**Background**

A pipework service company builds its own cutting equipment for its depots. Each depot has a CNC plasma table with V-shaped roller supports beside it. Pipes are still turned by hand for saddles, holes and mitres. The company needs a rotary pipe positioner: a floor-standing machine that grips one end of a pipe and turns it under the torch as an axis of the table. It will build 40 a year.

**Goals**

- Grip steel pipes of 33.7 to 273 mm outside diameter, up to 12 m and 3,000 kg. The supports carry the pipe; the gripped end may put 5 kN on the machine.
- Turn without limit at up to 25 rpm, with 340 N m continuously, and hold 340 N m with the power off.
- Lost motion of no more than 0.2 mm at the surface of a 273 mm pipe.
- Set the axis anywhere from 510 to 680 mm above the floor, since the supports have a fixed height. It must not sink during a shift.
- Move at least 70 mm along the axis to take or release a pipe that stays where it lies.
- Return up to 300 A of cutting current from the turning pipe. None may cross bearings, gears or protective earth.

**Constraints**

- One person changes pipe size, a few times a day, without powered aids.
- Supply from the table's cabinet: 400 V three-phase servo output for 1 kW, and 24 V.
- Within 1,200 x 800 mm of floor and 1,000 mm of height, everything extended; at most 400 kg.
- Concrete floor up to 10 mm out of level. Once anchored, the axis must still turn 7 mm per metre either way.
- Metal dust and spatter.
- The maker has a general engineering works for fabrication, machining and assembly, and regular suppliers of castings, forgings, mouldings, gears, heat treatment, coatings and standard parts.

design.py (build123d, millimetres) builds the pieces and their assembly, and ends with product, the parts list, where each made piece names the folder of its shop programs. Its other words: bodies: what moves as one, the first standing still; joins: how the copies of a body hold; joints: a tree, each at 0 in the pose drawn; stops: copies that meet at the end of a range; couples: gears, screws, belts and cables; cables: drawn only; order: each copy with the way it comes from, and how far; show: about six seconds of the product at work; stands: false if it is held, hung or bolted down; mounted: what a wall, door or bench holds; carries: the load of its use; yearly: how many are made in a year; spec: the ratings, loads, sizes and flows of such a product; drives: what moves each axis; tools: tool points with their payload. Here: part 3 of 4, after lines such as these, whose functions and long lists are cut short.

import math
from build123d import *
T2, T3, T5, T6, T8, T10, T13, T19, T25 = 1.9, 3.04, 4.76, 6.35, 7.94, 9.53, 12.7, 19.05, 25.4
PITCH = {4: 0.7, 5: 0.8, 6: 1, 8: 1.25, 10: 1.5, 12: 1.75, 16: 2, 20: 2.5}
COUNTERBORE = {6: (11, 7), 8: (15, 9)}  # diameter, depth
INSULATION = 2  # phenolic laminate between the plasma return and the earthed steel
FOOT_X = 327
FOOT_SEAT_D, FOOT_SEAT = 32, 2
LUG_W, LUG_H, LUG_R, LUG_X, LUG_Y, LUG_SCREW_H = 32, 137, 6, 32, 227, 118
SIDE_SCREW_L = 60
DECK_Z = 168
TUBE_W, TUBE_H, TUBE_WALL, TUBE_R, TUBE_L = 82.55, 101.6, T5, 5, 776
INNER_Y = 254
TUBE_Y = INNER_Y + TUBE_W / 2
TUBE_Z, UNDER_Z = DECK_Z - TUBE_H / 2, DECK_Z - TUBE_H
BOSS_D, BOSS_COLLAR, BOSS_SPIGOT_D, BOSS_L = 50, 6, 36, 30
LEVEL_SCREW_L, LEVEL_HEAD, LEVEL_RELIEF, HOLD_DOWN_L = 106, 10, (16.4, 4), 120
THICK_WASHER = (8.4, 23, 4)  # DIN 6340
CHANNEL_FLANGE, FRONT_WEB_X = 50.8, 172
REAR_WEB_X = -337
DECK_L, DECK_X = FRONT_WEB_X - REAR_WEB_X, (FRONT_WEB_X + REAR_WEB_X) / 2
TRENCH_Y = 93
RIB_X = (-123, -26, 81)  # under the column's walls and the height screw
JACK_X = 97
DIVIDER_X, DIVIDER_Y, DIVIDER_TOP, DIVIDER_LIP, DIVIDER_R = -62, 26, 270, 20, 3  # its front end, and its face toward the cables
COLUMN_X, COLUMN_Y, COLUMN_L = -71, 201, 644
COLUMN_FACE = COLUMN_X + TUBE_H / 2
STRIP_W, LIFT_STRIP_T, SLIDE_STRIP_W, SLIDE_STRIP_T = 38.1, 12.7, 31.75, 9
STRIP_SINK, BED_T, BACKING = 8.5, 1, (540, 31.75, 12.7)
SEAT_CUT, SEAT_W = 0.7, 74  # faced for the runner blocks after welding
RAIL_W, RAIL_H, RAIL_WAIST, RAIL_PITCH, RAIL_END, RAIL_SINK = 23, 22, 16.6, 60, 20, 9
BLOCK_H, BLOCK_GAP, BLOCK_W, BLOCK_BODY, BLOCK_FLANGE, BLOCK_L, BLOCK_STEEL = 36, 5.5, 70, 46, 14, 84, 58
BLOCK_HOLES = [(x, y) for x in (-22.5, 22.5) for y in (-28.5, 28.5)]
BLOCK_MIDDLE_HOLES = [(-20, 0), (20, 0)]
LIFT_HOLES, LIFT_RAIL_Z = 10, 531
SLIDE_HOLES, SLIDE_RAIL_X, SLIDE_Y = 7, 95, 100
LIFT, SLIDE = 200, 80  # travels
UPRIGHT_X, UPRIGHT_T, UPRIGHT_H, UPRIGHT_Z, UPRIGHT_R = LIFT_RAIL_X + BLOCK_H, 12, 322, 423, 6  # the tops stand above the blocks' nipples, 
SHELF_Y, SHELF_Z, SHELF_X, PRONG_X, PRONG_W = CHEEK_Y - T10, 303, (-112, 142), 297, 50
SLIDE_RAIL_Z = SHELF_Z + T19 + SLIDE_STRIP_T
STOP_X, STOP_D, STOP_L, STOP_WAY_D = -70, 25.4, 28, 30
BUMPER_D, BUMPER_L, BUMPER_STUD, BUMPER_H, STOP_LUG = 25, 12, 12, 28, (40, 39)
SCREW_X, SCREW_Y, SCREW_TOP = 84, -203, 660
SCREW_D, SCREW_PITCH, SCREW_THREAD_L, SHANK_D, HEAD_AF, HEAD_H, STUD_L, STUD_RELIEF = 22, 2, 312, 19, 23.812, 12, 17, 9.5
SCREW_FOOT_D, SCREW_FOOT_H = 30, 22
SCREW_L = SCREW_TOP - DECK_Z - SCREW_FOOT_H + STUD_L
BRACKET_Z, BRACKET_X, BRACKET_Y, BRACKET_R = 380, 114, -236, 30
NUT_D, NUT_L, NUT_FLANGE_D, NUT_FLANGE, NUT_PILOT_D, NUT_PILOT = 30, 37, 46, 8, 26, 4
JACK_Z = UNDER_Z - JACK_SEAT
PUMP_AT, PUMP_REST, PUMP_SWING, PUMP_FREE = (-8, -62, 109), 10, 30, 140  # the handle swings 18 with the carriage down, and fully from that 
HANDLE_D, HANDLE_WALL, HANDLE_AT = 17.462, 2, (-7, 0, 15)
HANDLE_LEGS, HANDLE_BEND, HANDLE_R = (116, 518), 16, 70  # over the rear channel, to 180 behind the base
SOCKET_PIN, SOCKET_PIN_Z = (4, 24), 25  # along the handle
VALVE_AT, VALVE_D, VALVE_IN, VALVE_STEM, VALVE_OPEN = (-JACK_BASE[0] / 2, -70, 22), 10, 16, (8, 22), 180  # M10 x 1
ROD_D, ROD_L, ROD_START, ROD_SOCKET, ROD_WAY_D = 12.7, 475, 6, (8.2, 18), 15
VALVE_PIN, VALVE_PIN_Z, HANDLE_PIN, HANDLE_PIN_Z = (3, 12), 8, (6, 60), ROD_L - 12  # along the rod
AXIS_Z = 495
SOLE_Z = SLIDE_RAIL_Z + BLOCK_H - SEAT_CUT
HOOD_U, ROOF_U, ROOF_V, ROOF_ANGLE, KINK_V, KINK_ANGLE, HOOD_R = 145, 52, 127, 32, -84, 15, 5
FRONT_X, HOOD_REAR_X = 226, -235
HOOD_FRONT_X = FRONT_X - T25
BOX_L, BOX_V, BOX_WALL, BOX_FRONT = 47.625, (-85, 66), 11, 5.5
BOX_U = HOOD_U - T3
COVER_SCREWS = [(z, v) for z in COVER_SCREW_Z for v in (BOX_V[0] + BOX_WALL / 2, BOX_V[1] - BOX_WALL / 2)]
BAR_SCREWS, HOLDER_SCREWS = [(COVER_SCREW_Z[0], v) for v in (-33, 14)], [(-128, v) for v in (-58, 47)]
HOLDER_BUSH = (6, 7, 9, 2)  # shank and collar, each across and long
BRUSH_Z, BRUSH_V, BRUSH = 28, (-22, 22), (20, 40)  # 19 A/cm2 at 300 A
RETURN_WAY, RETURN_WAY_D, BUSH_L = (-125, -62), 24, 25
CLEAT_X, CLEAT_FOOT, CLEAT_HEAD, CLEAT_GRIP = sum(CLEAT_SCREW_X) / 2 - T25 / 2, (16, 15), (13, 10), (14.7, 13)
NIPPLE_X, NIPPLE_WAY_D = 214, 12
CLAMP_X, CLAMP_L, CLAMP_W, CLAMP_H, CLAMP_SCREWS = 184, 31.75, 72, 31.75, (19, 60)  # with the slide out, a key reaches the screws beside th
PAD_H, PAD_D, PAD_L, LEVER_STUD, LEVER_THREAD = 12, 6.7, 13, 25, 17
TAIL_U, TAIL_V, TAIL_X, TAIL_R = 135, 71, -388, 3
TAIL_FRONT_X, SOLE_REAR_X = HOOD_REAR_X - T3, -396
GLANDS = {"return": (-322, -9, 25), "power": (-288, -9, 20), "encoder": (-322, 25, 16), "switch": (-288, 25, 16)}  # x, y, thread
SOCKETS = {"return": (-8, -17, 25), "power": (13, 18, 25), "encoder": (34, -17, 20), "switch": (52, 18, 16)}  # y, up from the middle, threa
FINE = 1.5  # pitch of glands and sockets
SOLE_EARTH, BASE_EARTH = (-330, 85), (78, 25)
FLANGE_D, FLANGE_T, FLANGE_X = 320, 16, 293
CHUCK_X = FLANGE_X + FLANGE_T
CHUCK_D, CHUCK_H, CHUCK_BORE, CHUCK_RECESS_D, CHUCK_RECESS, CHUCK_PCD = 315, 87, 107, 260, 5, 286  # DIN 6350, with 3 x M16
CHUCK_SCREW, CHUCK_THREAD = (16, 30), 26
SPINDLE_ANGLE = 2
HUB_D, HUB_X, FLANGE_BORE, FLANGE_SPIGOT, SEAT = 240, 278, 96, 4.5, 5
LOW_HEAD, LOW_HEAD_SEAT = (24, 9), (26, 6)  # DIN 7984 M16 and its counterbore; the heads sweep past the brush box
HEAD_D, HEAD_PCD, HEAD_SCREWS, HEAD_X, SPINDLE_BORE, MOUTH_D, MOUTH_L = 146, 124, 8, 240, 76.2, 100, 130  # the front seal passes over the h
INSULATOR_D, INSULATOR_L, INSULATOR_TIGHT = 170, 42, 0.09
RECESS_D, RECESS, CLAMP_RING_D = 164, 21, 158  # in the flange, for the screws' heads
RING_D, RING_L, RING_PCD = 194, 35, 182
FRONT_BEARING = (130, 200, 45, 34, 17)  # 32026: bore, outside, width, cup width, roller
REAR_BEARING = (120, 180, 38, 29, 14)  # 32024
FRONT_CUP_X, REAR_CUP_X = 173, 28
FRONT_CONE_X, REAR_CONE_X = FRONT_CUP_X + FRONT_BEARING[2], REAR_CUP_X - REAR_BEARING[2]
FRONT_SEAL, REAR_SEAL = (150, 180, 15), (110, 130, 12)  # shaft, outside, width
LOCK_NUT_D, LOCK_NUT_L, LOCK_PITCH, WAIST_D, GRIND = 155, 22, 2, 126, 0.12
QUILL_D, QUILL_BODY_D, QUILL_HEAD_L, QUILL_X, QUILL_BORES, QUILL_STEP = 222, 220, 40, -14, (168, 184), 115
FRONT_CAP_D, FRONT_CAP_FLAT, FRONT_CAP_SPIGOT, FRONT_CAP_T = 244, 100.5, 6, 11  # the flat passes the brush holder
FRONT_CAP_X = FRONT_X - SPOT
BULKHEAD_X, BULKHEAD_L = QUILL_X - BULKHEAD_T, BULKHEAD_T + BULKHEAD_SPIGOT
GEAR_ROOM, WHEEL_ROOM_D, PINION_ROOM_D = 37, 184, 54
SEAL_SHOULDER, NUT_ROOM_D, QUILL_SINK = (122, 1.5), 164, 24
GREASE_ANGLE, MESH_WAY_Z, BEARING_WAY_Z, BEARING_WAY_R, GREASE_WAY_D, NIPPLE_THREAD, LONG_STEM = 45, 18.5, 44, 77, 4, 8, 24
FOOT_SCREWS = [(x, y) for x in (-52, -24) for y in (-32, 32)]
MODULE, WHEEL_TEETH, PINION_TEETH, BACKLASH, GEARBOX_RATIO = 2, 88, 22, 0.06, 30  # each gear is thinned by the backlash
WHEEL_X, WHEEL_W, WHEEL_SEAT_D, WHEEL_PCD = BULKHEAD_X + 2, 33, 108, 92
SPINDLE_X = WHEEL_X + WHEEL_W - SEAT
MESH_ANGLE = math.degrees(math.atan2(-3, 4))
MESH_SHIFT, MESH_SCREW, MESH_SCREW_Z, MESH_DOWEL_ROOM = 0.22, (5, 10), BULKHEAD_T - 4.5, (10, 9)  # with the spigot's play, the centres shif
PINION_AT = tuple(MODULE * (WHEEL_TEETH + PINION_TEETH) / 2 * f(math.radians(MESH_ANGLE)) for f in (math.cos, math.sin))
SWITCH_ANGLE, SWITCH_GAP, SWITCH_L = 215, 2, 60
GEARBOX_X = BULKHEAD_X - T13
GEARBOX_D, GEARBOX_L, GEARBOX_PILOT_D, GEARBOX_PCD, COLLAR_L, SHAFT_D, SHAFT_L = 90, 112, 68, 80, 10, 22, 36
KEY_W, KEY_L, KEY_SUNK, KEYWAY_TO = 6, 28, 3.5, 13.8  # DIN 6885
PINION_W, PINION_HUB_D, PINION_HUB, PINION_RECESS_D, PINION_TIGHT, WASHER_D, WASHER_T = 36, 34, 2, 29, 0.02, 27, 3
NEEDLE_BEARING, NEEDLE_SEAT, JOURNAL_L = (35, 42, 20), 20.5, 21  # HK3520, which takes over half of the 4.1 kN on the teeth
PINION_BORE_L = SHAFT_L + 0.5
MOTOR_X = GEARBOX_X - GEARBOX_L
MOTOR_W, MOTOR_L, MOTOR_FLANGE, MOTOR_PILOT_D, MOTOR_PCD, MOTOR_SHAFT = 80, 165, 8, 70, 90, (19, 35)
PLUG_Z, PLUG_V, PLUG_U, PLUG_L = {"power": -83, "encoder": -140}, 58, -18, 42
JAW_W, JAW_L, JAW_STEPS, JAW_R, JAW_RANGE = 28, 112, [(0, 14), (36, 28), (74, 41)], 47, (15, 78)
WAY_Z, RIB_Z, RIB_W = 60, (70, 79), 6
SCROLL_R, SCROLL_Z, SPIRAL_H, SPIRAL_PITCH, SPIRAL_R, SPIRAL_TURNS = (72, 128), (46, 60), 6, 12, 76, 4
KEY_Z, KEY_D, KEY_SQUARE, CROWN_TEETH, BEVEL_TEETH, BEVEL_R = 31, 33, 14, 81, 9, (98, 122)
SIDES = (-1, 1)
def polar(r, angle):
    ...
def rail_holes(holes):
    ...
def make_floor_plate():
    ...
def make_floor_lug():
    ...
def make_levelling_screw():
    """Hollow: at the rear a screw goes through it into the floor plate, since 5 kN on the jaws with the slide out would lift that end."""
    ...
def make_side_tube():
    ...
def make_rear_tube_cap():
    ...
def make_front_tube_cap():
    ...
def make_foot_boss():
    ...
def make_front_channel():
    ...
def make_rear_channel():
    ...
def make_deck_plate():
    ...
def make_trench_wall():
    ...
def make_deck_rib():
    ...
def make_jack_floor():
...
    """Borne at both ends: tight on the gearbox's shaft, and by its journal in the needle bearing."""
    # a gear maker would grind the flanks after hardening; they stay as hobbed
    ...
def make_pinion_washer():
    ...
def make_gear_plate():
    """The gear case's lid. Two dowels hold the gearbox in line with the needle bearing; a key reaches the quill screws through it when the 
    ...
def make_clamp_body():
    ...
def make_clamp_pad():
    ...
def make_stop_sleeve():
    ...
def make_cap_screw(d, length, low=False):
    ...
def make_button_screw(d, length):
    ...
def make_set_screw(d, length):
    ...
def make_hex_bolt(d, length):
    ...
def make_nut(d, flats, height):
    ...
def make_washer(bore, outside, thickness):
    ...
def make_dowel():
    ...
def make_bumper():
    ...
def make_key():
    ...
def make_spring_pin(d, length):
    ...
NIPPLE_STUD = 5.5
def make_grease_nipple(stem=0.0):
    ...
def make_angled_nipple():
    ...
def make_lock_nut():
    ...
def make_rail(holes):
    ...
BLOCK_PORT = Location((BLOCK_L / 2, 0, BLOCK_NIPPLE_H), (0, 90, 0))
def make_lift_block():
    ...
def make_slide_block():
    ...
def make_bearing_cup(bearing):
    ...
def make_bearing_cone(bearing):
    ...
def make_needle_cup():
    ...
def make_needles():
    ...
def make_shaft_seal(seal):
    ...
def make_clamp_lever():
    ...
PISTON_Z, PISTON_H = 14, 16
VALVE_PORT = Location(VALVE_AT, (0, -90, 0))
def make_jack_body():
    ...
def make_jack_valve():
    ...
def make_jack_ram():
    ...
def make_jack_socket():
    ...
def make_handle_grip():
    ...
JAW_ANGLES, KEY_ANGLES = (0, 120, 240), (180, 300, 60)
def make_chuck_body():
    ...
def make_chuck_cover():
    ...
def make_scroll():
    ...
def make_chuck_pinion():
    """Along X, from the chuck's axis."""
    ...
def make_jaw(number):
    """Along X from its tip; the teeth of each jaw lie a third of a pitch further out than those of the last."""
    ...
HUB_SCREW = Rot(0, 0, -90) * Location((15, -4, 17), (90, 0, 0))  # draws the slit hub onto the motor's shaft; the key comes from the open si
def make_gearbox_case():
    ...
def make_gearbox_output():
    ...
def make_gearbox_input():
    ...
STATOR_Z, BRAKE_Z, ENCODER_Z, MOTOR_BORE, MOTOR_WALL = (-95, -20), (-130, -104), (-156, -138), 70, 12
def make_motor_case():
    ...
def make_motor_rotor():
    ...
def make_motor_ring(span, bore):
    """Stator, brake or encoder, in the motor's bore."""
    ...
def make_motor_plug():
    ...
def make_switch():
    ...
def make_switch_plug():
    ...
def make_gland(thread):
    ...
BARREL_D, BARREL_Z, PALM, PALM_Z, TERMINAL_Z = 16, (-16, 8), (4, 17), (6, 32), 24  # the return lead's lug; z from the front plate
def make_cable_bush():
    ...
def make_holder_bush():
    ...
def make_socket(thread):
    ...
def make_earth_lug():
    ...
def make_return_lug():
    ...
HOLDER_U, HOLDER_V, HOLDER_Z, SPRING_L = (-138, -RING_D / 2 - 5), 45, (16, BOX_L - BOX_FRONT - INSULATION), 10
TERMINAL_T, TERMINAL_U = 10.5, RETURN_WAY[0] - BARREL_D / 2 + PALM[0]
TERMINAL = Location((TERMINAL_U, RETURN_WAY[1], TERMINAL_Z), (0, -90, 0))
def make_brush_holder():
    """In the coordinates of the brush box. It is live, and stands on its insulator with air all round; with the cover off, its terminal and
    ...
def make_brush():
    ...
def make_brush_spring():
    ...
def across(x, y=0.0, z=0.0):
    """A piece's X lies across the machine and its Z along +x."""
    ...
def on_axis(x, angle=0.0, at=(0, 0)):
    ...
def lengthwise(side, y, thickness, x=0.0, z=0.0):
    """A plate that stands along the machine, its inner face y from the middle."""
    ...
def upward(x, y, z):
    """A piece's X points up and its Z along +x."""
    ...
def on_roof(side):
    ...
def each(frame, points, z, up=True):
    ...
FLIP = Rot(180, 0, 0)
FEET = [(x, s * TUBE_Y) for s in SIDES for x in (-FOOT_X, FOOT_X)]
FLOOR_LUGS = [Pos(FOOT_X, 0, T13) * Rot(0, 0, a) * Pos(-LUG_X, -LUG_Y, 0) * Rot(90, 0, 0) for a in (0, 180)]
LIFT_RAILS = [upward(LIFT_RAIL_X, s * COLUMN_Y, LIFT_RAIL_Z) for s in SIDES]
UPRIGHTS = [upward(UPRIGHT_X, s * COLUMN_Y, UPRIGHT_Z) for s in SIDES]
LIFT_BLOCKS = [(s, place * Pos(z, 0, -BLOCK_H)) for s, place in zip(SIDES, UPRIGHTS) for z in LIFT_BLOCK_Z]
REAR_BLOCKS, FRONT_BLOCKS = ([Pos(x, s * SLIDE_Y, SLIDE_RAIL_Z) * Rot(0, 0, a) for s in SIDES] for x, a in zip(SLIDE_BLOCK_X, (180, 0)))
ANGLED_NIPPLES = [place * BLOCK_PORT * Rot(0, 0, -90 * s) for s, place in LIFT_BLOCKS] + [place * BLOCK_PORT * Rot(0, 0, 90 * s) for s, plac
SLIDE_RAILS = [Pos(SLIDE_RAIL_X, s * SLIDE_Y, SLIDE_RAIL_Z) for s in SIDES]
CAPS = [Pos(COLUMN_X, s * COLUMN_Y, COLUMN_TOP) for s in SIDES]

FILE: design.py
JACK = Pos(JACK_X, 0, JACK_Z)
PUMP = JACK * Pos(PUMP_AT) * Pos(0, 0, -12) * Rot(0, -PUMP_REST, 0)
HANDLE = PUMP * Location(HANDLE_AT, (0, -90, 0))
GRIP = HANDLE * Location((HANDLE_R, 0, HANDLE_LEGS[0]), (0, HANDLE_BEND, 0)) * Pos(-HANDLE_R, 0, HANDLE_LEGS[1])
ROD = JACK * VALVE_PORT * Pos(0, 0, ROD_START)
SOLE = Pos(0, 0, SOLE_Z)
STOP_LUGS = [Pos(x, 0, SHELF_Z + T19) * Rot(0, 0, a) * across(-STOP_D / 2 - BUMPER_L - T13) for x, a in ((STOP_X, 0), (STOP_X + SLIDE, 180))]
LEVEL_Z = T13 - FOOT_SEAT
CLAMP = Pos(CLAMP_X, -SLIDE_Y, SLIDE_RAIL_Z)
PAD = CLAMP * Pos(0, -RAIL_WAIST / 2, PAD_H) * Rot(90, 0, 0)
BOX, COVER = on_axis(FRONT_X), lengthwise(-1, BOX_U, T3, FRONT_X, AXIS_Z)
BRUSHES = [on_axis(FRONT_X + BRUSH_Z) * turn for turn in (Location(), FLIP)]
REAR_WEB = across(REAR_WEB_X, 0, TUBE_Z) * Rot(0, 180, 0)
SOCKET_PLACES = {line: REAR_WEB * Pos(-y, up, T6) for line, (y, up, _) in SOCKETS.items()}
FLANGE, CHUCK, WHEEL = (on_axis(x, SPINDLE_ANGLE) for x in (HUB_X, CHUCK_X, WHEEL_X))
FLANGE_FLOOR = FLANGE * Pos(0, 0, FLANGE_L - RECESS)
SPINDLE, BULKHEAD = on_axis(SPINDLE_X, SPINDLE_ANGLE), on_axis(BULKHEAD_X)
DOWELS = (each(SPINDLE, FLANGE_DOWEL, SPINDLE_L - DOWEL_IN) + each(SPINDLE, WHEEL_DOWELS, DOWEL_IN, up=False) + each(BULKHEAD, PLATE_DOWELS, DOWEL_IN, up=False)
          + each(on_axis(QUILL_X), [MESH_DOWEL], DOWEL_IN, up=False))
NEEDLE = BULKHEAD * Pos(*PINION_AT, GEAR_ROOM + NEEDLE_SEAT - NEEDLE_BEARING[2] / 2)
PINION_ANGLE = MESH_ANGLE + 180 / PINION_TEETH - (SPINDLE_ANGLE - MESH_ANGLE) * WHEEL_TEETH / PINION_TEETH
GEARBOX, MOTOR, OUTPUT = on_axis(GEARBOX_X, 0, PINION_AT), on_axis(MOTOR_X, 0, PINION_AT), on_axis(GEARBOX_X, PINION_ANGLE, PINION_AT)
SWITCH_X = WHEEL_X - SWITCH_GAP
SWITCH = on_axis(SWITCH_X, 0, SWITCH_AT) * FLIP
PLUGS = {name: MOTOR * Pos(PLUG_U, PLUG_V, z) * Rot(0, -90, 0) for name, z in PLUG_Z.items()}
EARTHS = [SOLE * Pos(*SOLE_EARTH) * FLIP, REAR_WEB * Pos(-BASE_EARTH[0], BASE_EARTH[1]) * FLIP * Rot(0, 0, -90)]

if __name__ == "__main__":
    floor_plate, floor_lug, side_tube, front_tube_cap, rear_tube_cap, foot_boss = make_floor_plate(), make_floor_lug(), make_side_tube(), make_front_tube_cap(), make_rear_tube_cap(), make_foot_boss()
    deck_plate, trench_wall, deck_rib, column, column_top, gusset = make_deck_plate(), make_trench_wall(), make_deck_rib(), make_column(), make_column_top(), make_gusset()

    screw_sleeve, holder_bush, cap_plate, upright, cheek, lifting_lug = make_screw_sleeve(), make_holder_bush(), make_cap_plate(), make_upright(), make_cheek(), make_lifting_lug()
    lift_rail, slide_rail, lift_block, slide_block = make_rail(LIFT_HOLES), make_rail(SLIDE_HOLES), make_lift_block(), make_slide_block()
    tail_side, chuck_pinion, brush, dowel, washer, earth_lug, plug = make_tail_side(), make_chuck_pinion(), make_brush(), make_dowel(), make_washer(10.5, 20, 2), make_earth_lug(), make_motor_plug()
    backing_bar, strip_bed, brush_spring, thick_washer = make_backing_bar(), make_strip_bed(), make_brush_spring(), make_washer(*THICK_WASHER)
    block_nipple, long_nipple, angled_nipple = make_grease_nipple(), make_grease_nipple(LONG_STEM), make_angled_nipple()
    m4x12, m4x16, m5x40, m6x16, m6x20, m6x25, m6x40 = (make_cap_screw(*size) for size in ((4, 12), (4, 16), (5, 40), (6, 16), (6, 20), (6, 25), (6, 40)))
    m8x20, m8x25, m8x30, m8x60, m10x30, m10x35 = (make_cap_screw(*size) for size in ((8, 20), (8, 25), (8, 30), (8, 60), (10, 30), (10, 35)))
    level_screw, level_nut, side_screw = make_levelling_screw(), make_nut(20, 30, 10), make_hex_bolt(8, SIDE_SCREW_L)
    cap_bolt, cover_screw, holder_screw, tail_screw = make_hex_bolt(10, 25), make_button_screw(4, 10), make_button_screw(4, 16), make_button_screw(5, 10)
    hold_down, chuck_screw, wave_washer = make_cap_screw(8, HOLD_DOWN_L), make_cap_screw(*CHUCK_SCREW, low=True), make_washer(8.4, 16, 0.5)
    large_gland, small_gland, stop_lug, bumper = make_gland(20), make_gland(16), make_stop_lug(), make_bumper()

    assembly = Compound(children=[
        *[Pos(x, 0, 0) * floor_plate for x in (-FOOT_X, FOOT_X)],  # Floor plate
        *[place * floor_lug for place in FLOOR_LUGS],  # Floor lug
        *[place * Pos(0, LUG_SCREW_H, INNER_Y - LUG_Y - SIDE_SCREW_L) * FLIP * side_screw for place in FLOOR_LUGS],  # Side screw
        *[Pos(x, y, LEVEL_Z) * level_screw for x, y in FEET],  # Levelling screw
        *[Pos(-FOOT_X, s * TUBE_Y, LEVEL_Z + LEVEL_SCREW_L) * thick_washer for s in SIDES],  # Hold-down washer
        *[Pos(-FOOT_X, s * TUBE_Y, LEVEL_Z + LEVEL_SCREW_L + THICK_WASHER[2]) * hold_down for s in SIDES],  # Hold-down screw
        *[Pos(x, y, UNDER_Z - BOSS_COLLAR) * FLIP * level_nut for x, y in FEET],  # Levelling nut
        *[Pos(0, s * TUBE_Y, TUBE_Z) * side_tube for s in SIDES],  # Side tube
        *[across(TUBE_L / 2, s * TUBE_Y, TUBE_Z) * front_tube_cap for s in SIDES],  # Front tube cap
        *[across(-TUBE_L / 2 - T6, s * TUBE_Y, TUBE_Z) * rear_tube_cap for s in SIDES],  # Rear tube cap
        *[Pos(x, y, UNDER_Z - BOSS_COLLAR) * foot_boss for x, y in FEET],  # Foot boss
        across(FRONT_WEB_X, 0, TUBE_Z) * make_front_channel(),  # Front channel-1
        REAR_WEB * make_rear_channel(),  # Rear channel-1
        *[Pos(DECK_X, s * (INNER_Y + TRENCH_Y) / 2, DECK_Z - T8) * deck_plate for s in SIDES],  # Deck plate
        *[lengthwise(s, TRENCH_Y, T6, DECK_X, UNDER_Z) * trench_wall for s in SIDES],  # Trench wall
        *[across(x, s * (INNER_Y + TRENCH_Y + T6) / 2, UNDER_Z) * deck_rib for s in SIDES for x in RIB_X],  # Deck rib
        Pos(JACK_X, 0, UNDER_Z - T13) * make_jack_floor(),  # Jack floor-1
        Pos(0, 0, UNDER_Z - T3) * make_trench_floor(),  # Trench floor-1
        lengthwise(-1, DIVIDER_Y, T3, REAR_WEB_X, UNDER_Z) * make_cable_divider(),  # Cable divider-1
        *[Pos(COLUMN_X, s * COLUMN_Y, DECK_Z) * column for s in SIDES],  # Column
        *[place * Pos(0, 0, -T13) * column_top for place in CAPS],  # Column top
        *[lengthwise(s, COLUMN_Y + TUBE_W / 2, T8) * gusset for s in SIDES],  # Gusset
        *[upward(COLUMN_FACE - TUBE_WALL - BACKING[2], s * COLUMN_Y, LIFT_RAIL_Z) * backing_bar for s in SIDES],  # Backing bar
        *[upward(COLUMN_FACE, s * COLUMN_Y, LIFT_RAIL_Z) * strip_bed for s in SIDES],  # Strip bed
        LIFT_RAILS[0] * Pos(0, 0, -LIFT_STRIP_T) * make_lift_datum_strip(),  # Lift datum strip-1
        LIFT_RAILS[1] * Pos(0, 0, -LIFT_STRIP_T) * make_lift_strip(),  # Lift strip-1
        *[p * m8x25 for place in LIFT_RAILS for p in each(place, STRIP_SCREWS, -STRIP_SINK)],  # Strip screw
        *[place * cap_plate for place in CAPS],  # Cap plate
        *[p * washer for place in CAPS for p in each(place, CAP_BOLTS, T10)],  # Cap washer
        *[p * cap_bolt for place in CAPS for p in each(place, CAP_BOLTS, T10 + 2)],  # Cap bolt
        *[place * lift_rail for place in LIFT_RAILS],  # Lift rail
        *[p * m6x25 for place in LIFT_RAILS for p in each(place, rail_holes(LIFT_HOLES), RAIL_H - RAIL_SINK)],  # Lift rail screw
        *[place * lift_block for _, place in LIFT_BLOCKS],  # Lift block
        *[place * angled_nipple for place in ANGLED_NIPPLES],  # Angled nipple
        JACK * make_jack_body(),  # Jack body-1
        JACK * Pos(0, 0, PISTON_Z) * make_jack_ram(),  # Jack ram-1
        PUMP * make_jack_socket(),  # Jack socket-1
        HANDLE * make_jack_handle(),  # Jack handle-1
        GRIP * make_handle_grip(),  # Handle grip-1
        HANDLE * Location((0, 0, SOCKET_PIN_Z), (90, 0, 0)) * make_spring_pin(*SOCKET_PIN),  # Socket pin-1
        JACK * VALVE_PORT * make_jack_valve(),  # Jack valve-1
        ROD * make_release_rod(),  # Release rod-1
        ROD * Location((0, 0, VALVE_PIN_Z), (0, 90, 0)) * make_spring_pin(*VALVE_PIN),  # Valve pin-1
        ROD * Location((0, 0, HANDLE_PIN_Z), (0, 90, 0)) * make_spring_pin(*HANDLE_PIN),  # Handle pin-1
        *[place * Rot(0, 0, a) * upright for place, a in zip(UPRIGHTS, (0, 180))],  # Upright
        *[p * m8x20 for place in UPRIGHTS for p in each(place, UPRIGHT_HOLES, UPRIGHT_T)],  # Upright screw
        *[lengthwise(s, SHELF_Y, T10) * cheek for s in SIDES],  # Cheek
        Pos(0, 0, SHELF_Z) * make_shelf(),  # Shelf-1
        across(UPRIGHT_X, 0, SHELF_Z) * make_cross_beam(),  # Cross beam-1
        Pos(JACK_X, 0, CUP_Z) * make_ram_cup(),  # Ram cup-1
        SLIDE_RAILS[0] * Pos(0, 0, -SLIDE_STRIP_T) * make_slide_datum_strip(),  # Slide datum strip-1
        SLIDE_RAILS[1] * Pos(0, 0, -SLIDE_STRIP_T) * make_slide_strip(),  # Slide strip-1
        *[place * stop_lug for place in STOP_LUGS],  # Stop lug
        *[place * Pos(0, BUMPER_H, T13) * bumper for place in STOP_LUGS],  # Bumper
        Pos(SCREW_X, SCREW_Y, BRACKET_Z) * make_nut_bracket(),  # Nut bracket-1
        Pos(SCREW_X, SCREW_Y, BRACKET_Z - NUT_L) * make_height_nut(),  # Height nut-1
        *[p * m4x16 for p in each(Pos(SCREW_X, SCREW_Y, BRACKET_Z), NUT_SCREWS, T10)],  # Nut screw
        Pos(SCREW_X, SCREW_Y, SCREW_TOP - SCREW_L) * make_height_screw(),  # Height screw-1
        Pos(SCREW_X, SCREW_Y, DECK_Z) * make_screw_foot(),  # Screw foot-1
        *[place * slide_rail for place in SLIDE_RAILS],  # Slide rail
        *[p * m6x20 for place in SLIDE_RAILS for p in each(place, rail_holes(SLIDE_HOLES), RAIL_H - RAIL_SINK)],  # Slide rail screw
        *[place * slide_block for place in REAR_BLOCKS + FRONT_BLOCKS],  # Slide block
        *[place * BLOCK_PORT * block_nipple for place in REAR_BLOCKS],  # Block nipple
        *[p * m6x25 for p in each(SOLE, SOLE_BLOCK_HOLES, SEAT_CUT - BLOCK_FLANGE, up=False)],  # Block screw
        CLAMP * make_clamp_body(),  # Clamp body-1
        *[p * m5x40 for p in each(SOLE, SOLE_CLAMP_HOLES, SEAT_CUT - CLAMP_H, up=False)],  # Clamp screw
        PAD * make_clamp_pad(),  # Clamp pad-1
        PAD * Pos(0, 0, PAD_L + LEVER_STUD) * Rot(0, 0, -90) * make_clamp_lever(),  # Clamp lever-1
        SOLE * Pos(STOP_X, 0, -STOP_L) * make_stop_sleeve(),  # Stop sleeve-1
        SOLE * Pos(STOP_X, 0, -STOP_L) * FLIP * make_cap_screw(10, 40),  # Stop screw-1
        SOLE * make_sole(),  # Sole-1
        SOLE * make_tail_floor(),  # Tail floor-1
        on_axis(HOOD_REAR_X) * make_hood(),  # Hood-1
        on_axis(HOOD_FRONT_X) * make_front_plate(),  # Front plate-1
        on_axis(FRONT_X) * make_nose(),  # Nose-1
        BOX * make_brush_box(),  # Brush box-1
        BOX * make_cover_bar(),  # Cover bar-1
        *[on_roof(s) * lifting_lug for s in SIDES],  # Lifting lug
        COVER * make_brush_cover(),  # Brush cover-1
        *[p * cover_screw for p in each(COVER, COVER_SCREWS + BAR_SCREWS, T3)],  # Cover screw
        BOX * make_brush_holder(),  # Brush holder-1
        BOX * Pos(0, 0, HOLDER_Z[1]) * make_holder_insulator(),  # Holder insulator-1
        *[p * holder_bush for p in each(BOX, HOLDER_SCREWS, BOX_L)],  # Holder bush
        *[p * holder_screw for p in each(BOX, HOLDER_SCREWS, BOX_L + HOLDER_BUSH[3])],  # Holder screw
        *[place * brush for place in BRUSHES],  # Brush
        *[place * brush_spring for place in BRUSHES],  # Brush spring
        BOX * Pos(RETURN_WAY) * make_return_lug(),  # Return lug-1
        BOX * TERMINAL * Pos(0, 0, PALM[0]) * wave_washer,  # Terminal washer-1
        BOX * TERMINAL * Pos(0, 0, PALM[0] + 0.5) * make_hex_bolt(8, 16),  # Terminal bolt-1
        on_axis(HOOD_FRONT_X, 0, RETURN_WAY) * make_cable_bush(),  # Cable bush-1
        on_axis(CLEAT_X) * make_lead_cleat(),  # Lead cleat-1
        *[on_axis(0) * place * m4x12 for place in CLEAT_SCREWS],  # Cleat screw
        Pos(NIPPLE_X, 0, AXIS_Z + QUILL_D / 2) * make_grease_nipple(ROOF_V - QUILL_D / 2),  # Grease nipple-1
        lengthwise(-1, 0, 0, 0, AXIS_Z) * make_tail_back(),  # Tail back-1
        *[lengthwise(s, SOLE_TAIL_Y, T2, 0, AXIS_Z) * tail_side for s in SIDES],  # Tail side
        on_axis(TAIL_FRONT_X) * make_tail_gable(),  # Tail gable-1
        *[Pos(x, s * TAIL_U, AXIS_Z + v) * Rot(-90 * s, 0, 0) * tail_screw for s in SIDES for x, v in TAIL_SCREWS],  # Tail screw
        on_axis(QUILL_X) * make_quill(),  # Quill-1
        BULKHEAD * make_bulkhead(),  # Bulkhead-1
        *[p * m8x60 for p in each(BULKHEAD, QUILL_SCREWS, QUILL_SINK, up=False)],  # Quill screw
        BULKHEAD * MESH_PORT * make_set_screw(*MESH_SCREW),  # Mesh screw-1
        SOLE * make_bulkhead_chock(),  # Bulkhead chock-1
        *[p * m10x30 for p in each(SOLE, FOOT_SCREWS, 0, up=False)],  # Bulkhead screw
        *[BULKHEAD * grease_way(z) * long_nipple for z in (MESH_WAY_Z, BEARING_WAY_Z)],  # Long nipple
        on_axis(FRONT_CUP_X) * make_bearing_cup(FRONT_BEARING),  # Front bearing cup-1
        on_axis(FRONT_CUP_X) * make_bearing_cone(FRONT_BEARING),  # Front bearing cone-1
        on_axis(REAR_CUP_X) * FLIP * make_bearing_cup(REAR_BEARING),  # Rear bearing cup-1
        on_axis(REAR_CUP_X) * FLIP * make_bearing_cone(REAR_BEARING),  # Rear bearing cone-1
        on_axis(FRONT_CAP_X - FRONT_CAP_SPIGOT) * make_front_cap(),  # Front cap-1
        *[p * m6x20 for p in each(on_axis(FRONT_CAP_X), FRONT_CAP_SCREWS + FIXING_SCREWS, FRONT_CAP_T)],  # Front cap screw
        on_axis(FRONT_CAP_X - FRONT_CAP_SPIGOT + FRONT_SEAL[2]) * FLIP * make_shaft_seal(FRONT_SEAL),  # Front seal-1
        BULKHEAD * Pos(0, 0, GEAR_ROOM) * make_shaft_seal(REAR_SEAL),  # Rear seal-1
        SPINDLE * make_spindle(),  # Spindle-1
        on_axis(REAR_CONE_X) * FLIP * make_lock_nut(),  # Lock nut-1
        FLANGE * make_chuck_flange(),  # Chuck flange-1
        FLANGE * Pos(0, 0, SEAT - INSULATOR_L) * make_flange_insulator(),  # Flange insulator-1
        *[p * screw_sleeve for p in each(FLANGE, FLANGE_SCREWS, SEAT)],  # Screw sleeve
        FLANGE * Pos(*FLANGE_DOWEL[0], SEAT) * make_dowel_bush(),  # Dowel bush-1
        FLANGE_FLOOR * make_clamp_insulator(),  # Clamp insulator-1
        FLANGE_FLOOR * Pos(0, 0, INSULATION) * make_clamp_ring(),  # Clamp ring-1
        FLANGE_FLOOR * Pos(0, 0, INSULATION + T6) * make_bore_disc(),  # Bore disc-1
        *[p * m10x35 for p in each(FLANGE_FLOOR, FLANGE_SCREWS, INSULATION + T6)],  # Flange screw
        *[p * dowel for p in DOWELS],  # Dowel
        FLANGE * Pos(0, 0, -RING_L) * make_return_ring(),  # Return ring-1
        *[p * m6x40 for p in each(FLANGE, RING_SCREWS, FLANGE_L - COUNTERBORE[6][1])],  # Ring screw
        CHUCK * make_chuck_body(),  # Chuck body-1
        CHUCK * Pos(0, 0, CHUCK_RECESS) * make_chuck_cover(),  # Chuck cover-1
        CHUCK * make_scroll(),  # Scroll-1
        *[CHUCK * Rot(0, 0, a) * Pos(0, 0, KEY_Z) * chuck_pinion for a in KEY_ANGLES],  # Chuck pinion
        CHUCK * Rot(0, 0, JAW_ANGLES[0]) * Pos(JAW_R, 0, 0) * make_jaw(0),  # First jaw-1
        CHUCK * Rot(0, 0, JAW_ANGLES[1]) * Pos(JAW_R, 0, 0) * make_jaw(1),  # Second jaw-1
        CHUCK * Rot(0, 0, JAW_ANGLES[2]) * Pos(JAW_R, 0, 0) * make_jaw(2),  # Third jaw-1
        *[p * chuck_screw for p in each(CHUCK, CHUCK_SCREWS, LOW_HEAD_SEAT[1] - FLANGE_T, up=False)],  # Chuck screw
        WHEEL * make_gear_wheel(),  # Gear wheel-1
        *[p * m8x30 for p in each(WHEEL, WHEEL_SCREWS, COUNTERBORE[8][1], up=False)],  # Wheel screw
        NEEDLE * make_needle_cup(),  # Needle cup-1
        NEEDLE * make_needles(),  # Needles-1
        on_axis(GEARBOX_X) * make_gear_plate(),  # Gear plate-1
        *[p * m8x25 for p in each(on_axis(GEARBOX_X), PLATE_SCREWS, 0, up=False)],  # Plate screw
        GEARBOX * make_gearbox_case(),  # Gearbox case-1
        OUTPUT * make_gearbox_output(),  # Gearbox output-1
        MOTOR * make_gearbox_input(),  # Gearbox input-1
        MOTOR * HUB_SCREW * make_cap_screw(5, 16),  # Hub screw-1
        *[p * m6x16 for p in each(GEARBOX, GEARBOX_SCREWS, T13 - COUNTERBORE[6][1])],  # Gearbox screw
        OUTPUT * Pos(SHAFT_D / 2 - KEY_SUNK, 0, COLLAR_L + SHAFT_L / 2) * Rot(0, 90, 0) * make_key(),  # Key-1
        OUTPUT * Pos(0, 0, COLLAR_L) * make_pinion(),  # Pinion-1
        OUTPUT * Pos(0, 0, COLLAR_L + PINION_BORE_L) * make_pinion_washer(),  # Pinion washer-1
        OUTPUT * Pos(0, 0, COLLAR_L + PINION_BORE_L + WASHER_T) * make_button_screw(8, 16),  # Pinion screw-1
        MOTOR * make_motor_case(),  # Motor case-1
        MOTOR * make_motor_ring(STATOR_Z, 40),  # Motor stator-1
        MOTOR * make_motor_ring(BRAKE_Z, MOTOR_SHAFT[0] + 0.1),  # Motor brake-1
        MOTOR * make_motor_ring(ENCODER_Z, 10.1),  # Motor encoder-1
        MOTOR * make_motor_rotor(),  # Motor rotor-1
        *[p * m6x20 for p in each(MOTOR, MOTOR_SCREWS, -MOTOR_FLANGE, up=False)],  # Motor screw
        PLUGS["power"] * plug,  # Power plug-1
        PLUGS["encoder"] * plug,  # Encoder plug-1
        SWITCH * make_switch(),  # Reference switch-1
        on_axis(GEARBOX_X, 0, SWITCH_AT) * FLIP * make_nut(12, 17, 4),  # Switch nut-1
        SWITCH * Pos(0, 0, SWITCH_L - 8) * make_switch_plug(),  # Switch plug-1
        SOLE * Pos(*GLANDS["return"][:2]) * FLIP * make_gland(GLANDS["return"][2]),  # Return gland-1
        *[SOLE * Pos(x, y) * FLIP * large_gland for x, y, thread in GLANDS.values() if thread == 20],  # Large gland
        *[SOLE * Pos(x, y) * FLIP * small_gland for x, y, thread in GLANDS.values() if thread == 16],  # Small gland
        SOCKET_PLACES["return"] * make_socket(SOCKETS["return"][2]),  # Return socket-1
        SOCKET_PLACES["power"] * make_socket(SOCKETS["power"][2]),  # Power socket-1
        SOCKET_PLACES["encoder"] * make_socket(SOCKETS["encoder"][2]),  # Encoder socket-1
        SOCKET_PLACES["switch"] * make_socket(SOCKETS["switch"][2]),  # Switch socket-1
        *[place * earth_lug for place in EARTHS],  # Earth lug
        *[place * Pos(0, 0, 2) * wave_washer for place in EARTHS],  # Earth washer
        EARTHS[0] * Pos(0, 0, 2.5) * make_hex_bolt(8, 12),  # Earth bolt-1
        EARTHS[1] * Pos(0, 0, 2.5) * make_hex_bolt(8, 20),  # Earth stud-1
        EARTHS[1] * Pos(0, 0, -T6) * FLIP * make_nut(8, 13, 6.8),  # Earth nut-1
    ])

# ================================================================ the product
BLUE, YELLOW, GREY = "#12409a paint", "#f7b90c paint", "#9aa0a0 paint"
S235, C45, CASE_STEEL = "mild steel S235", "steel C45", "case-hardening steel 16MnCr5"
CHUCK_UNIT = "three-jaw self-centring chuck 315, DIN 6350, with bevel pinions, scroll and rack-toothed jaws"
JACK_UNIT = "hydraulic bottle jack 10 t, 280 closed, lift 200"
GEARBOX_UNIT = "planetary gearbox 90, 30 to 1, 130 N m rated, 208 N m peak, 3.2 kN radial at mid-shaft, 3 arcmin"
MOTOR_UNIT = "AC servo motor 400 V 1 kW, 3.2 N m, 3000 rpm, with 24 V spring brake of 4.5 N m, absolute encoder and PTC thermal protector"
BRUSH_UNIT = "twin earthing brush 20 x 40, 300 A, copper-graphite, in sprung holder with M8 terminal"
NEEDLE_UNIT = "drawn cup needle bearing HK3520, 35 x 42 x 20"


def copies(name, *numbers):
    return [f"{name}-{k}" for k in numbers]


def many(name, count):
    return copies(name, *range(1, count + 1))


def one_each(*names):
    return [f"{name}-1" for name in names]


def thread(d, pitch, start, end, male=False):
    return {"male": male, "d": d, "pitch": pitch, "from": list(start), "to": list(end)}

def threads(d, points, z0, z1):
    return [thread(d, PITCH[d], (x, y, z0), (x, y, z1)) for x, y in points]


def made(material, finish, *names):
    return {name: {"folder": name.lower().replace(" ", "_"), "material": material, "finish": finish} for name in names}


def bought(what, material, finish, grams, **more):
    return {"bought": what, "material": material, "finish": finish, "grams": grams, **more}


def standard(what, *names, finish="zinc steel"):
    return {name: {"bought": what, "finish": finish} for name in names}


def spot(place, *point):
    return list((place * Pos(*point)).position)


def way(place, *direction):
    return list((place * Pos(*direction)).position - place.position)


PORT_THREAD, STUD_THREAD = thread(6, PITCH[6], spot(BLOCK_PORT, 0, 0, 0), spot(BLOCK_PORT, 0, 0, -NIPPLE_THREAD)), thread(6, PITCH[6], (0, 0, -NIPPLE_STUD), (0, 0, 0), True)

pieces = {
    **made(S235, GREY, "Floor plate"), **made("structural steel S355", GREY, "Floor lug"),
    **made(S235, BLUE, "Side tube", "Front tube cap", "Rear tube cap", "Foot boss", "Front channel", "Rear channel", "Deck plate", "Trench wall", "Deck rib", "Jack floor",
           "Trench floor", "Cable divider", "Column", "Column top", "Gusset", "Cap plate", "Upright", "Ram cup", "Stop lug", "Jack handle"),
    **made("structural steel S355", BLUE, "Backing bar", "Cheek", "Shelf", "Cross beam", "Slide strip", "Slide datum strip", "Nut bracket"),
    **made(S235, "steel", "Lift strip", "Lift datum strip"), **made(S235, "zinc steel", "Release rod"),
    **made(C45, "zinc steel", "Levelling screw"),
    **made(S235, YELLOW, "Sole", "Tail floor", "Hood", "Front plate", "Bulkhead", "Nose", "Brush box", "Cover bar", "Lifting lug", "Brush cover", "Tail gable"),
    **made("steel DC01", YELLOW, "Tail back", "Tail side"),
    **made(C45, YELLOW, "Chuck flange"),
    **made(C45, "steel", "Spindle", "Quill", "Height screw", "Screw foot"),
    **made(C45, "blackened steel", "Front cap", "Pinion washer", "Stop sleeve"),
    **made(C45, "nickel", "Clamp body"),
    **made(S235, "blackened steel", "Gear plate", "Clamp ring"),
    **made("alloy steel 42CrMo4", "steel", "Gear wheel"), **made(CASE_STEEL, "steel", "Pinion"),
    **made("phosphor bronze", "bronze", "Height nut", "Return ring"),
    **made("brass C360", "brass", "Clamp pad"),
    **made("phenolic laminate", "brown plastic", "Flange insulator", "Clamp insulator", "Screw sleeve", "Dowel bush", "Holder insulator", "Bore disc"), **made("acetal (POM)", "black plastic", "Lead cleat"),
    **standard("ISO4762 M8x120", "Hold-down screw"), **standard("ISO4035 M20", "Levelling nut"), **standard("ISO4017 M8x60", "Side screw"),
    **standard("ISO4017 M10x25", "Cap bolt"), **standard("ISO7089 M10", "Cap washer"),
    **standard("ISO4017 M8x12", "Earth bolt"), **standard("ISO4017 M8x16", "Terminal bolt"), **standard("ISO4017 M8x20", "Earth stud"), **standard("ISO4032 M8", "Earth nut"), **standard("DIN137 M8", "Earth washer", "Terminal washer"),
    **standard("ISO4762 M6x20", "Slide rail screw", "Front cap screw", "Motor screw", finish="blackened steel"), **standard("ISO4762 M6x25", "Lift rail screw", finish="blackened steel"),
    **standard("ISO4762 M8x20", "Upright screw"), **standard("ISO4762 M8x60", "Quill screw"), **standard("ISO4762 M6x25", "Block screw"), **standard("ISO4762 M6x16", "Gearbox screw"),
    **standard("ISO4762 M4x16", "Nut screw"), **standard("ISO4762 M5x40", "Clamp screw"), **standard("ISO4762 M10x40", "Stop screw"),
    **standard("ISO4762 M10x35", "Flange screw", finish="blackened steel"), **standard("ISO4762 M6x40", "Ring screw"),
    **standard("ISO4762 M8x30", "Wheel screw"), **standard("ISO4762 M10x30", "Bulkhead screw"), **standard("ISO4762 M8x25", "Plate screw", "Strip screw"),
    **standard("ISO7380 M4x10", "Cover screw", finish=YELLOW), **standard("ISO7380 M5x10", "Tail screw"), **standard("ISO7380 M8x16", "Pinion screw"),
    **standard("ISO4762 M5x16", "Hub screw"), **standard("ISO7380 M4x16", "Holder screw", finish=YELLOW), **standard("ISO4762 M4x12", "Cleat screw"), **standard("ISO4026 M5x10", "Mesh screw"),
    "Chuck screw": bought("low head socket screw DIN 7984 M16 x 30, 8.8", "steel", "blackened steel", 72, threads=[thread(16, PITCH[16], (0, 0, 0), (0, 0, -CHUCK_SCREW[1]), True)]),
    "Hold-down washer": bought("thick clamping washer DIN 6340 M8, 23 x 4, hardened", "hardened steel", "blackened steel", 11),
    "Valve pin": bought("slotted spring pin ISO 8752 3 x 12, heavy duty, 6.32 kN", "spring steel", "oiled spring steel", 0.4, flexible=True),
    "Handle pin": bought("slotted spring pin ISO 8752 6 x 60, heavy duty, 26.04 kN", "spring steel", "oiled spring steel", 8, flexible=True),
    "Socket pin": bought("slotted spring pin ISO 8752 4 x 24, heavy duty, 11.24 kN", "spring steel", "oiled spring steel", 1.5, flexible=True),
    "Handle grip": bought("push-on hand grip for 11/16 inch tube, 23 x 90, closed end", "rubber NBR", "black rubber", 20),
    "Bulkhead chock": bought("epoxy chocking resin, poured", "resin", "grey plastic", 44),
    "Holder bush": bought("insulating shoulder bush for M4, 6 x 7, collar 9 x 2", "PA6-GF30", "yellow plastic", 0.3),
    "Strip bed": bought("steel-filled epoxy resin, poured", "resin", "grey plastic", 45),
    "Dowel": bought("hardened dowel pin 8 m6 x 20, steel, ISO 8734", "hardened steel, 60 HRC", "ground steel", 7.89),
    "Bumper": bought("polyurethane stop bumper 25 x 12, 90 Shore A, with steel stud M8 x 12", "polyurethane", "black rubber", 17, threads=[thread(8, PITCH[8], (0, 0, 0), (0, 0, -BUMPER_STUD), True)]),
    "Cable bush": bought("push-in cable sleeve with collar, 24 x 16 x 25", "rubber CR", "black rubber", 9),
    "Key": bought("parallel key DIN6885 A 6 x 6 x 28, steel C45", C45, "bright steel", 7.5),
    "Lift rail": bought("profile rail 25, 580 long", "bearing steel", "ground steel", 1860),
    "Slide rail": bought("profile rail 25, 400 long", "bearing steel", "ground steel", 1280),
    "Lift block": bought("profile rail carriage 25, flanged, preloaded, 26.5 kN", "bearing steel", "ground steel", 590,
                         threads=threads(8, BLOCK_HOLES, BLOCK_H, BLOCK_H - BLOCK_FLANGE) + threads(8, BLOCK_MIDDLE_HOLES, BLOCK_H, BLOCK_H - 11) + [PORT_THREAD]),
    "Slide block": bought("profile rail carriage 25, flanged, screwed from below, 26.5 kN", "bearing steel", "ground steel", 590, threads=[PORT_THREAD]),
    "Clamp lever": bought("adjustable clamping lever M8 x 25, lever 63 mm, zinc", "zinc die casting", "black powder coat", 83, threads=[thread(8, PITCH[8], (0, 0, 0), (0, 0, -LEVER_STUD), True)]),
    "Jack body": bought(JACK_UNIT, "steel and cast iron", "#1878c0 paint", 4800, threads=[thread(VALVE_D, 1, spot(VALVE_PORT, 0, 0, 0), spot(VALVE_PORT, 0, 0, 1 - VALVE_IN))]),
    "Jack valve": bought(JACK_UNIT, "steel", "zinc steel", 17, threads=[thread(VALVE_D, 1, (0, 0, 3 - VALVE_IN), (0, 0, 2), True)]),
    "Jack ram": bought(JACK_UNIT, "steel", "chrome", 2000),
    "Jack socket": bought(JACK_UNIT, "steel", "zinc steel", 130),
    "Front bearing cup": bought("taper roller bearing 32026, 130 x 200 x 45", "bearing steel 100Cr6", "ground steel", 1500),
    "Front bearing cone": bought("taper roller bearing 32026, 130 x 200 x 45", "bearing steel 100Cr6", "ground steel", 3400),
    "Rear bearing cup": bought("taper roller bearing 32024, 120 x 180 x 38", "bearing steel 100Cr6", "ground steel", 1000),
    "Rear bearing cone": bought("taper roller bearing 32024, 120 x 180 x 38", "bearing steel 100Cr6", "ground steel", 2250),
    "Needle cup": bought(NEEDLE_UNIT, "case-hardened sheet steel", "bright steel", 24.2),
    "Needles": bought(NEEDLE_UNIT, "bearing steel 100Cr6 needles in a steel cage", "bright steel", 19.8),
    "Front seal": bought("rotary shaft seal 150 x 180 x 15, type AS, nbr", "rubber NBR", "black rubber", 190),
    "Rear seal": bought("rotary shaft seal 110 x 130 x 12, type AS, nbr", "rubber NBR", "black rubber", 95),
    "Lock nut": bought("self-locking shaft nut M120 x 2", "steel", "blackened steel", 1200, threads=[thread(REAR_BEARING[0], LOCK_PITCH, (0, 0, 0), (0, 0, LOCK_NUT_L))]),
    **{name: bought(what, "zinc steel", "zinc steel", grams, threads=[STUD_THREAD]) for name, what, grams in (
        ("Block nipple", "grease nipple M6, DIN 71412 A, straight", 3), ("Grease nipple", "extended grease nipple M6, straight, shank 16", 8),
        ("Long nipple", "extended grease nipple M6, straight, shank 24", 11), ("Angled nipple", "extended grease nipple M6, 90 degrees, reach 19", 10))},
    "Chuck body": bought(CHUCK_UNIT, "steel", "ground steel", 26500, threads=threads(CHUCK_SCREW[0], CHUCK_SCREWS, 0, CHUCK_THREAD)),
    "Chuck cover": bought(CHUCK_UNIT, "cast iron", "cast iron", 2000),
    "Scroll": bought(CHUCK_UNIT, "alloy steel", "ground steel", 5000),
    "Chuck pinion": bought(CHUCK_UNIT, "alloy steel", "dark steel", 300),
    **{name: bought(CHUCK_UNIT, "case-hardened steel", "ground steel", 1150) for name in ("First jaw", "Second jaw", "Third jaw")},
    "Gearbox case": bought(GEARBOX_UNIT, "steel and aluminium", "dark grey paint", 2500, threads=threads(6, GEARBOX_SCREWS, 0, -14) + threads(6, MOTOR_SCREWS, -GEARBOX_L, 14 - GEARBOX_L)),
    "Gearbox output": bought(GEARBOX_UNIT, "alloy steel", "ground steel", 1200, threads=threads(8, [(0, 0)], COLLAR_L + SHAFT_L, COLLAR_L + SHAFT_L - 19)),
    "Gearbox input": bought(GEARBOX_UNIT, "alloy steel", "steel", 350, threads=[thread(5, PITCH[5], spot(HUB_SCREW, 0, 0, -5), spot(HUB_SCREW, 0, 0, -18))]),
    "Motor case": bought(MOTOR_UNIT, "aluminium", "black paint", 800, threads=[thread(17, 1, (PLUG_U, PLUG_V, z), (PLUG_U - 10, PLUG_V, z), True) for z in PLUG_Z.values()]),
    "Motor stator": bought(MOTOR_UNIT, "electrical steel and copper", "copper", 1400),
    "Motor rotor": bought(MOTOR_UNIT, "steel and magnets", "steel", 900),
    "Motor brake": bought(MOTOR_UNIT, "steel", "zinc steel", 600),
    "Motor encoder": bought(MOTOR_UNIT, "PBT-GF30", "black plastic", 80),
    "Power plug": bought("motor plug M17, 7 pins, keyed, 630 V 14 A", "zinc", "nickel-plated", 60, threads=[thread(17, 1, (0, 0, 0), (0, 0, 10))]),
    "Encoder plug": bought("signal plug M17, 12 pins, keyed", "zinc", "nickel-plated", 55, threads=[thread(17, 1, (0, 0, 0), (0, 0, 10))]),
    "Reference switch": bought("inductive proximity switch M12 x 1, 24 V PNP, 4 mm", "brass", "nickel-plated", 25, threads=[thread(12, 1, (0, 0, 0), (0, 0, SWITCH_L), True)]),
    "Switch nut": bought("sensor lock nut M12 x 1", "brass", "nickel-plated", 4, threads=[thread(12, 1, (0, 0, 0), (0, 0, 4))]),
    "Switch plug": bought("cable plug M12 A, 4 pins, keyed", "PA6", "black plastic", 15, threads=[thread(12, 1, (0, 0, 0), (0, 0, 8))]),
    "Brush holder": bought(BRUSH_UNIT, "brass", "brass", 230,
                           threads=threads(4, HOLDER_SCREWS, HOLDER_Z[1], HOLDER_Z[1] - 8) + [thread(8, PITCH[8], spot(TERMINAL, 0, 0, 0), spot(TERMINAL, 0, 0, -TERMINAL_T))]),
    "Brush": bought(BRUSH_UNIT, "copper-graphite", "copper", 130),
    "Brush spring": bought(BRUSH_UNIT, "stainless spring steel", "bright steel", 20),
    "Return lug": bought("tubular cable lug 70 mm2, M8, narrow palm", "copper, tinned", "tin", 36),
    **{name: bought(f"brass cable gland M{d} x 1.5, IP68", "brass", "nickel-plated", grams, threads=[thread(d, FINE, (0, 0, 0), (0, 0, -7), True)])
       for name, d, grams in (("Return gland", 25, 68), ("Large gland", 20, 47), ("Small gland", 16, 30))},
    **{f"{line.title()} socket": bought(f"{what}, with cable clamp", "brass", "nickel-plated", grams, threads=[thread(SOCKETS[line][2], FINE, (0, 0, 0), (0, 0, -9), True)])
       for line, what, grams in (("return", "welding panel socket 50-70 mm2, 400 A, insulated, M25 x 1.5", 130), ("power", "motor panel socket M23, 8 pins, 630 V 30 A, M25 x 1.5", 90),
                                 ("encoder", "signal panel socket M17, 12 pins, M20 x 1.5", 55), ("switch", "panel socket M12 A, 4 pins, M16 x 1.5", 25))},
    "Earth lug": bought("bare ring terminal 16 mm2, M8", "copper, tinned", "tin", 4.5),
}
for name, planned in {
    "Height screw": [thread(SCREW_D, SCREW_PITCH, (0, 0, SCREW_L - HEAD_H - SCREW_THREAD_L), (0, 0, SCREW_L - HEAD_H - 3), True), thread(12, PITCH[12], (0, 0, 0), (0, 0, STUD_L - 3), True)],
    "Levelling screw": [thread(20, PITCH[20], (0, 0, 0), (0, 0, LEVEL_SCREW_L - LEVEL_HEAD - LEVEL_RELIEF[1]), True)],
    "Foot boss": threads(20, [(0, 0)], 0, BOSS_L),
    "Height nut": [thread(SCREW_D, SCREW_PITCH, (0, 0, 0), (0, 0, NUT_L + NUT_PILOT))],
    "Screw foot": threads(12, [(0, 0)], 0, SCREW_FOOT_H),
    "Gear plate": [thread(12, 1, (*SWITCH_AT, 0), (*SWITCH_AT, T13))],
}.items():
    pieces[name]["threads"] = planned

UP, DOWN, FRONT, BACK, FAR, NEAR = [0, 0, 1], [0, 0, -1], [1, 0, 0], [-1, 0, 0], [0, 1, 0], [0, -1, 0]
JAWS = one_each("First jaw", "Second jaw", "Third jaw")
JACK_PARTS = one_each("Jack body", "Jack ram", "Jack socket", "Jack valve")
LIFT_STRIPS, SLIDE_STRIPS = one_each("Lift datum strip", "Lift strip"), one_each("Slide datum strip", "Slide strip")
CHUCK_PARTS = one_each("Chuck body", "Chuck cover", "Scroll") + many("Chuck pinion", 3) + JAWS
MOTOR_PARTS = one_each("Motor case", "Motor stator", "Motor brake", "Motor encoder")
JAW_PER_TURN = SPIRAL_PITCH * BEVEL_TEETH / CROWN_TEETH  # mm a turn of the key
GEAR_RATIO = WHEEL_TEETH / PINION_TEETH
CAP_SCREW_COUNT = len(FRONT_CAP_SCREWS + FIXING_SCREWS)

bodies = {
    "base": one_each("Front channel"),
    "carriage": one_each("Jack ram", "Shelf", "Cross beam", "Ram cup", "Nut bracket", "Height nut") + many("Lift block", 4) + many("Upright", 2) + many("Upright screw", 2 * len(UPRIGHT_HOLES))
    + many("Cheek", 2) + SLIDE_STRIPS + many("Nut screw", 2) + many("Slide rail", 2) + many("Slide rail screw", 2 * SLIDE_HOLES) + many("Stop lug", 2) + many("Bumper", 2)
    + many("Angled nipple", 4),
    "height screw": one_each("Height screw", "Screw foot"),
    "pump": one_each("Jack socket", "Jack handle", "Handle grip", "Socket pin"),
    "release": one_each("Jack valve", "Release rod", "Valve pin", "Handle pin"),
    "headstock": one_each("Clamp body", "Clamp pad", "Stop sleeve", "Stop screw", "Sole", "Tail floor", "Hood", "Front plate", "Bulkhead", "Nose", "Brush box", "Brush cover", "Brush holder",
                          "Return lug", "Terminal washer", "Terminal bolt", "Cable bush", "Grease nipple", "Tail back", "Tail gable", "Quill", "Front bearing cup", "Rear bearing cup",
                          "Front cap", "Front seal", "Rear seal", "Needle cup", "Needles", "Gear plate", "Gearbox case", "Power plug", "Encoder plug", "Reference switch", "Switch nut", "Switch plug",
                          "Earth lug", "Earth washer", "Earth bolt", "Cover bar", "Holder insulator", "Lead cleat", "Return gland", "Large gland", "Mesh screw", "Bulkhead chock") + MOTOR_PARTS + copies("Angled nipple", 5, 6) + copies("Dowel", 4, 5, 6)
    + [copy for name, count in (("Slide block", 4), ("Block nipple", 2), ("Block screw", 16), ("Clamp screw", 4), ("Lifting lug", 2), ("Cover screw", 6), ("Holder screw", 2), ("Brush", 2),
                                ("Brush spring", 2), ("Tail side", 2), ("Tail screw", 4), ("Quill screw", 6), ("Front cap screw", CAP_SCREW_COUNT), ("Bulkhead screw", 4), ("Long nipple", 2),
                                ("Holder bush", 2), ("Cleat screw", 2), ("Plate screw", 5), ("Gearbox screw", 4), ("Motor screw", 4), ("Small gland", 2)) for copy in many(name, count)],
    "clamp lever": one_each("Clamp lever"),
    "spindle": one_each("Spindle", "Front bearing cone", "Rear bearing cone", "Lock nut", "Chuck flange", "Return ring", "Chuck body", "Chuck cover", "Gear wheel",
                        "Flange insulator", "Dowel bush", "Clamp insulator", "Clamp ring", "Bore disc")
    + many("Screw sleeve", HEAD_SCREWS) + many("Flange screw", HEAD_SCREWS) + many("Dowel", 3) + many("Ring screw", 4) + many("Chuck screw", 3) + many("Wheel screw", 6),
    "pinion": one_each("Gearbox output", "Key", "Pinion", "Pinion washer", "Pinion screw"),
    "rotor": one_each("Motor rotor", "Gearbox input", "Hub screw"),
    "scroll": one_each("Scroll"),
    **{f"chuck pinion {k}": copies("Chuck pinion", k) for k in (1, 2, 3)},
    **{f"jaw {k}": [jaw] for k, jaw in enumerate(JAWS, 1)},
}


def welds(copy, *others):
    """MAG fillet welds; TIG on the tail."""
    return [[copy, other, "weld"] for other in others]


def side_welds(k):
    """The seams that both sides have."""
    tube, deck, wall, column, cheek = (f"{name}-{k}" for name in ("Side tube", "Deck plate", "Trench wall", "Column", "Cheek"))
    channels, ribs = one_each("Front channel", "Rear channel"), copies("Deck rib", 3 * k - 2, 3 * k - 1, 3 * k)
    return (welds(tube, f"Front tube cap-{k}", f"Rear tube cap-{k}", *copies("Foot boss", 2 * k - 1, 2 * k), *channels, *ribs, deck)
            + welds(deck, *channels, *ribs, wall, column, f"Gusset-{k}") + welds(wall, *channels, *ribs, "Jack floor-1", "Trench floor-1")
            + welds(column, f"Column top-{k}", f"Gusset-{k}", f"Backing bar-{k}") + welds("Floor plate-2", f"Floor lug-{k}")
            + welds(cheek, f"Upright-{k}", "Shelf-1", "Cross beam-1") + welds("Shelf-1", SLIDE_STRIPS[k - 1], f"Stop lug-{k}")
            + welds("Hood-1", f"Lifting lug-{k}") + welds(f"Tail side-{k}", "Tail back-1", "Tail gable-1"))


joins = [
    *side_welds(1), *side_welds(2), *welds("Jack floor-1", "Front channel-1"), *welds("Trench floor-1", "Rear channel-1", "Jack floor-1"),
    *welds("Cable divider-1", "Trench floor-1", "Rear channel-1"),
    *welds("Shelf-1", "Cross beam-1", "Ram cup-1"), *welds("Nut bracket-1", "Upright-1", "Cheek-1"),
    *welds("Sole-1", "Hood-1", "Front plate-1", "Tail floor-1"), *welds("Hood-1", "Front plate-1"),
    *welds("Front plate-1", "Nose-1", "Brush box-1", "Cover bar-1"), *welds("Nose-1", "Brush box-1"), *welds("Tail back-1", "Tail gable-1"),
    *[[screw, "Floor plate-2", "rests"] for screw in copies("Levelling screw", 2, 4)],  # the front feet stay free for the side screws to shift
    ["Jack body-1", "Jack floor-1", "rests"], ["Jack ram-1", "Ram cup-1", "rests"],
    *[[f"{end} bearing cup-1", "Quill-1", "press"] for end in ("Front", "Rear")], *[[f"{end} bearing cone-1", "Spindle-1", "press"] for end in ("Front", "Rear")],
    ["Front seal-1", "Front cap-1", "press"], ["Rear seal-1", "Bulkhead-1", "press"], ["Needle cup-1", "Bulkhead-1", "press"], ["Pinion-1", "Gearbox output-1", "press"],
    *[[dowel, "Spindle-1", "press"] for dowel in many("Dowel", 3)], *[[dowel, "Bulkhead-1", "press"] for dowel in copies("Dowel", 4, 5)],
    ["Dowel-6", "Quill-1", "press"], ["Flange insulator-1", "Spindle-1", "press"], ["Dowel bush-1", "Chuck flange-1", "press"], ["Cable bush-1", "Front plate-1", "press"],
    *[[f"Strip bed-{k}", other, "glue"] for k, strip in enumerate(LIFT_STRIPS, 1) for other in (f"Column-{k}", strip)],
    ["Bulkhead chock-1", "Sole-1", "glue"],  # the foot is waxed, so the spindle unit comes out again
    ["Socket pin-1", "Jack socket-1", "press"], ["Socket pin-1", "Jack handle-1", "press"], ["Handle grip-1", "Jack handle-1", "press"],
    ["Valve pin-1", "Jack valve-1", "press"], ["Valve pin-1", "Release rod-1", "press"], ["Handle pin-1", "Release rod-1", "press"],
    ["Gearbox input-1", "Motor rotor-1", "clamp"],
]

joints = [
    {"name": "lift", "type": "slide", "on": "base", "moves": "carriage", "at": [JACK_X, 0, SHELF_Z], "axis": UP, "range": [0, LIFT], "holds_by": ["Jack body-1", "Jack ram-1"]},
    {"name": "pump", "type": "hinge", "on": "base", "moves": "pump", "at": spot(PUMP, 0, 0, 0), "axis": FAR, "range": [0, PUMP_SWING], "after": {"lift": PUMP_FREE}, "holds_by": "hand"},
    {"name": "release", "type": "screw", "on": "base", "moves": "release", "at": spot(ROD, 0, 0, 0), "axis": BACK, "pitch": 1, "range": [0, VALVE_OPEN]},
    {"name": "height screw", "type": "screw", "on": "carriage", "moves": "height screw", "at": [SCREW_X, SCREW_Y, BRACKET_Z], "axis": UP, "pitch": SCREW_PITCH,
     "range": [-360 * LIFT / SCREW_PITCH, 0], "after": {"lift": LIFT}, "holds_by": ["Height nut-1", "Height screw-1"]},
    {"name": "slide", "type": "slide", "on": "carriage", "moves": "headstock", "at": [SLIDE_RAIL_X, 0, SOLE_Z], "axis": FRONT, "range": [0, SLIDE], "after": {"clamp": 60},
     "holds_by": ["Clamp pad-1", "Slide rail-1"]},
    # the lever can be screwed right out, and its handle lifted and reset; the range is the quarter turn that frees the rail
    {"name": "clamp", "type": "screw", "on": "headstock", "moves": "clamp lever", "at": spot(PAD, 0, 0, PAD_L), "axis": NEAR, "pitch": PITCH[8], "range": [0, 90]},
    {"name": "spindle", "type": "hinge", "on": "headstock", "moves": "spindle", "at": [FRONT_CUP_X, 0, AXIS_Z], "axis": FRONT},
    {"name": "pinion", "type": "hinge", "on": "headstock", "moves": "pinion", "at": spot(GEARBOX, 0, 0, 0), "axis": FRONT},
    {"name": "rotor", "type": "hinge", "on": "headstock", "moves": "rotor", "at": spot(MOTOR, 0, 0, 0), "axis": FRONT},
    {"name": "scroll", "type": "hinge", "on": "spindle", "moves": "scroll", "at": spot(CHUCK, 0, 0, SCROLL_Z[1]), "axis": FRONT},
    *[{"name": "key" if k == 1 else f"chuck pinion {k}", "type": "hinge", "on": "spindle", "moves": f"chuck pinion {k}", "at": spot(CHUCK, *polar(CHUCK_D / 2 - 15, a), KEY_Z),
       "axis": way(CHUCK, *polar(1, a), 0), **({"range": [360 * (r - JAW_R) / JAW_PER_TURN for r in JAW_RANGE], "holds_by": ["Scroll-1", JAWS[0]]} if k == 1 else {})}
      for k, a in enumerate(KEY_ANGLES, 1)],
    *[{"name": f"jaw {k}", "type": "slide", "on": "spindle", "moves": f"jaw {k}", "at": spot(CHUCK, *polar(JAW_R + JAW_L / 2, a), RIB_Z[0]), "axis": way(CHUCK, *polar(1, a), 0),
       "range": [r - JAW_R for r in JAW_RANGE]} for k, a in enumerate(JAW_ANGLES, 1)],
]
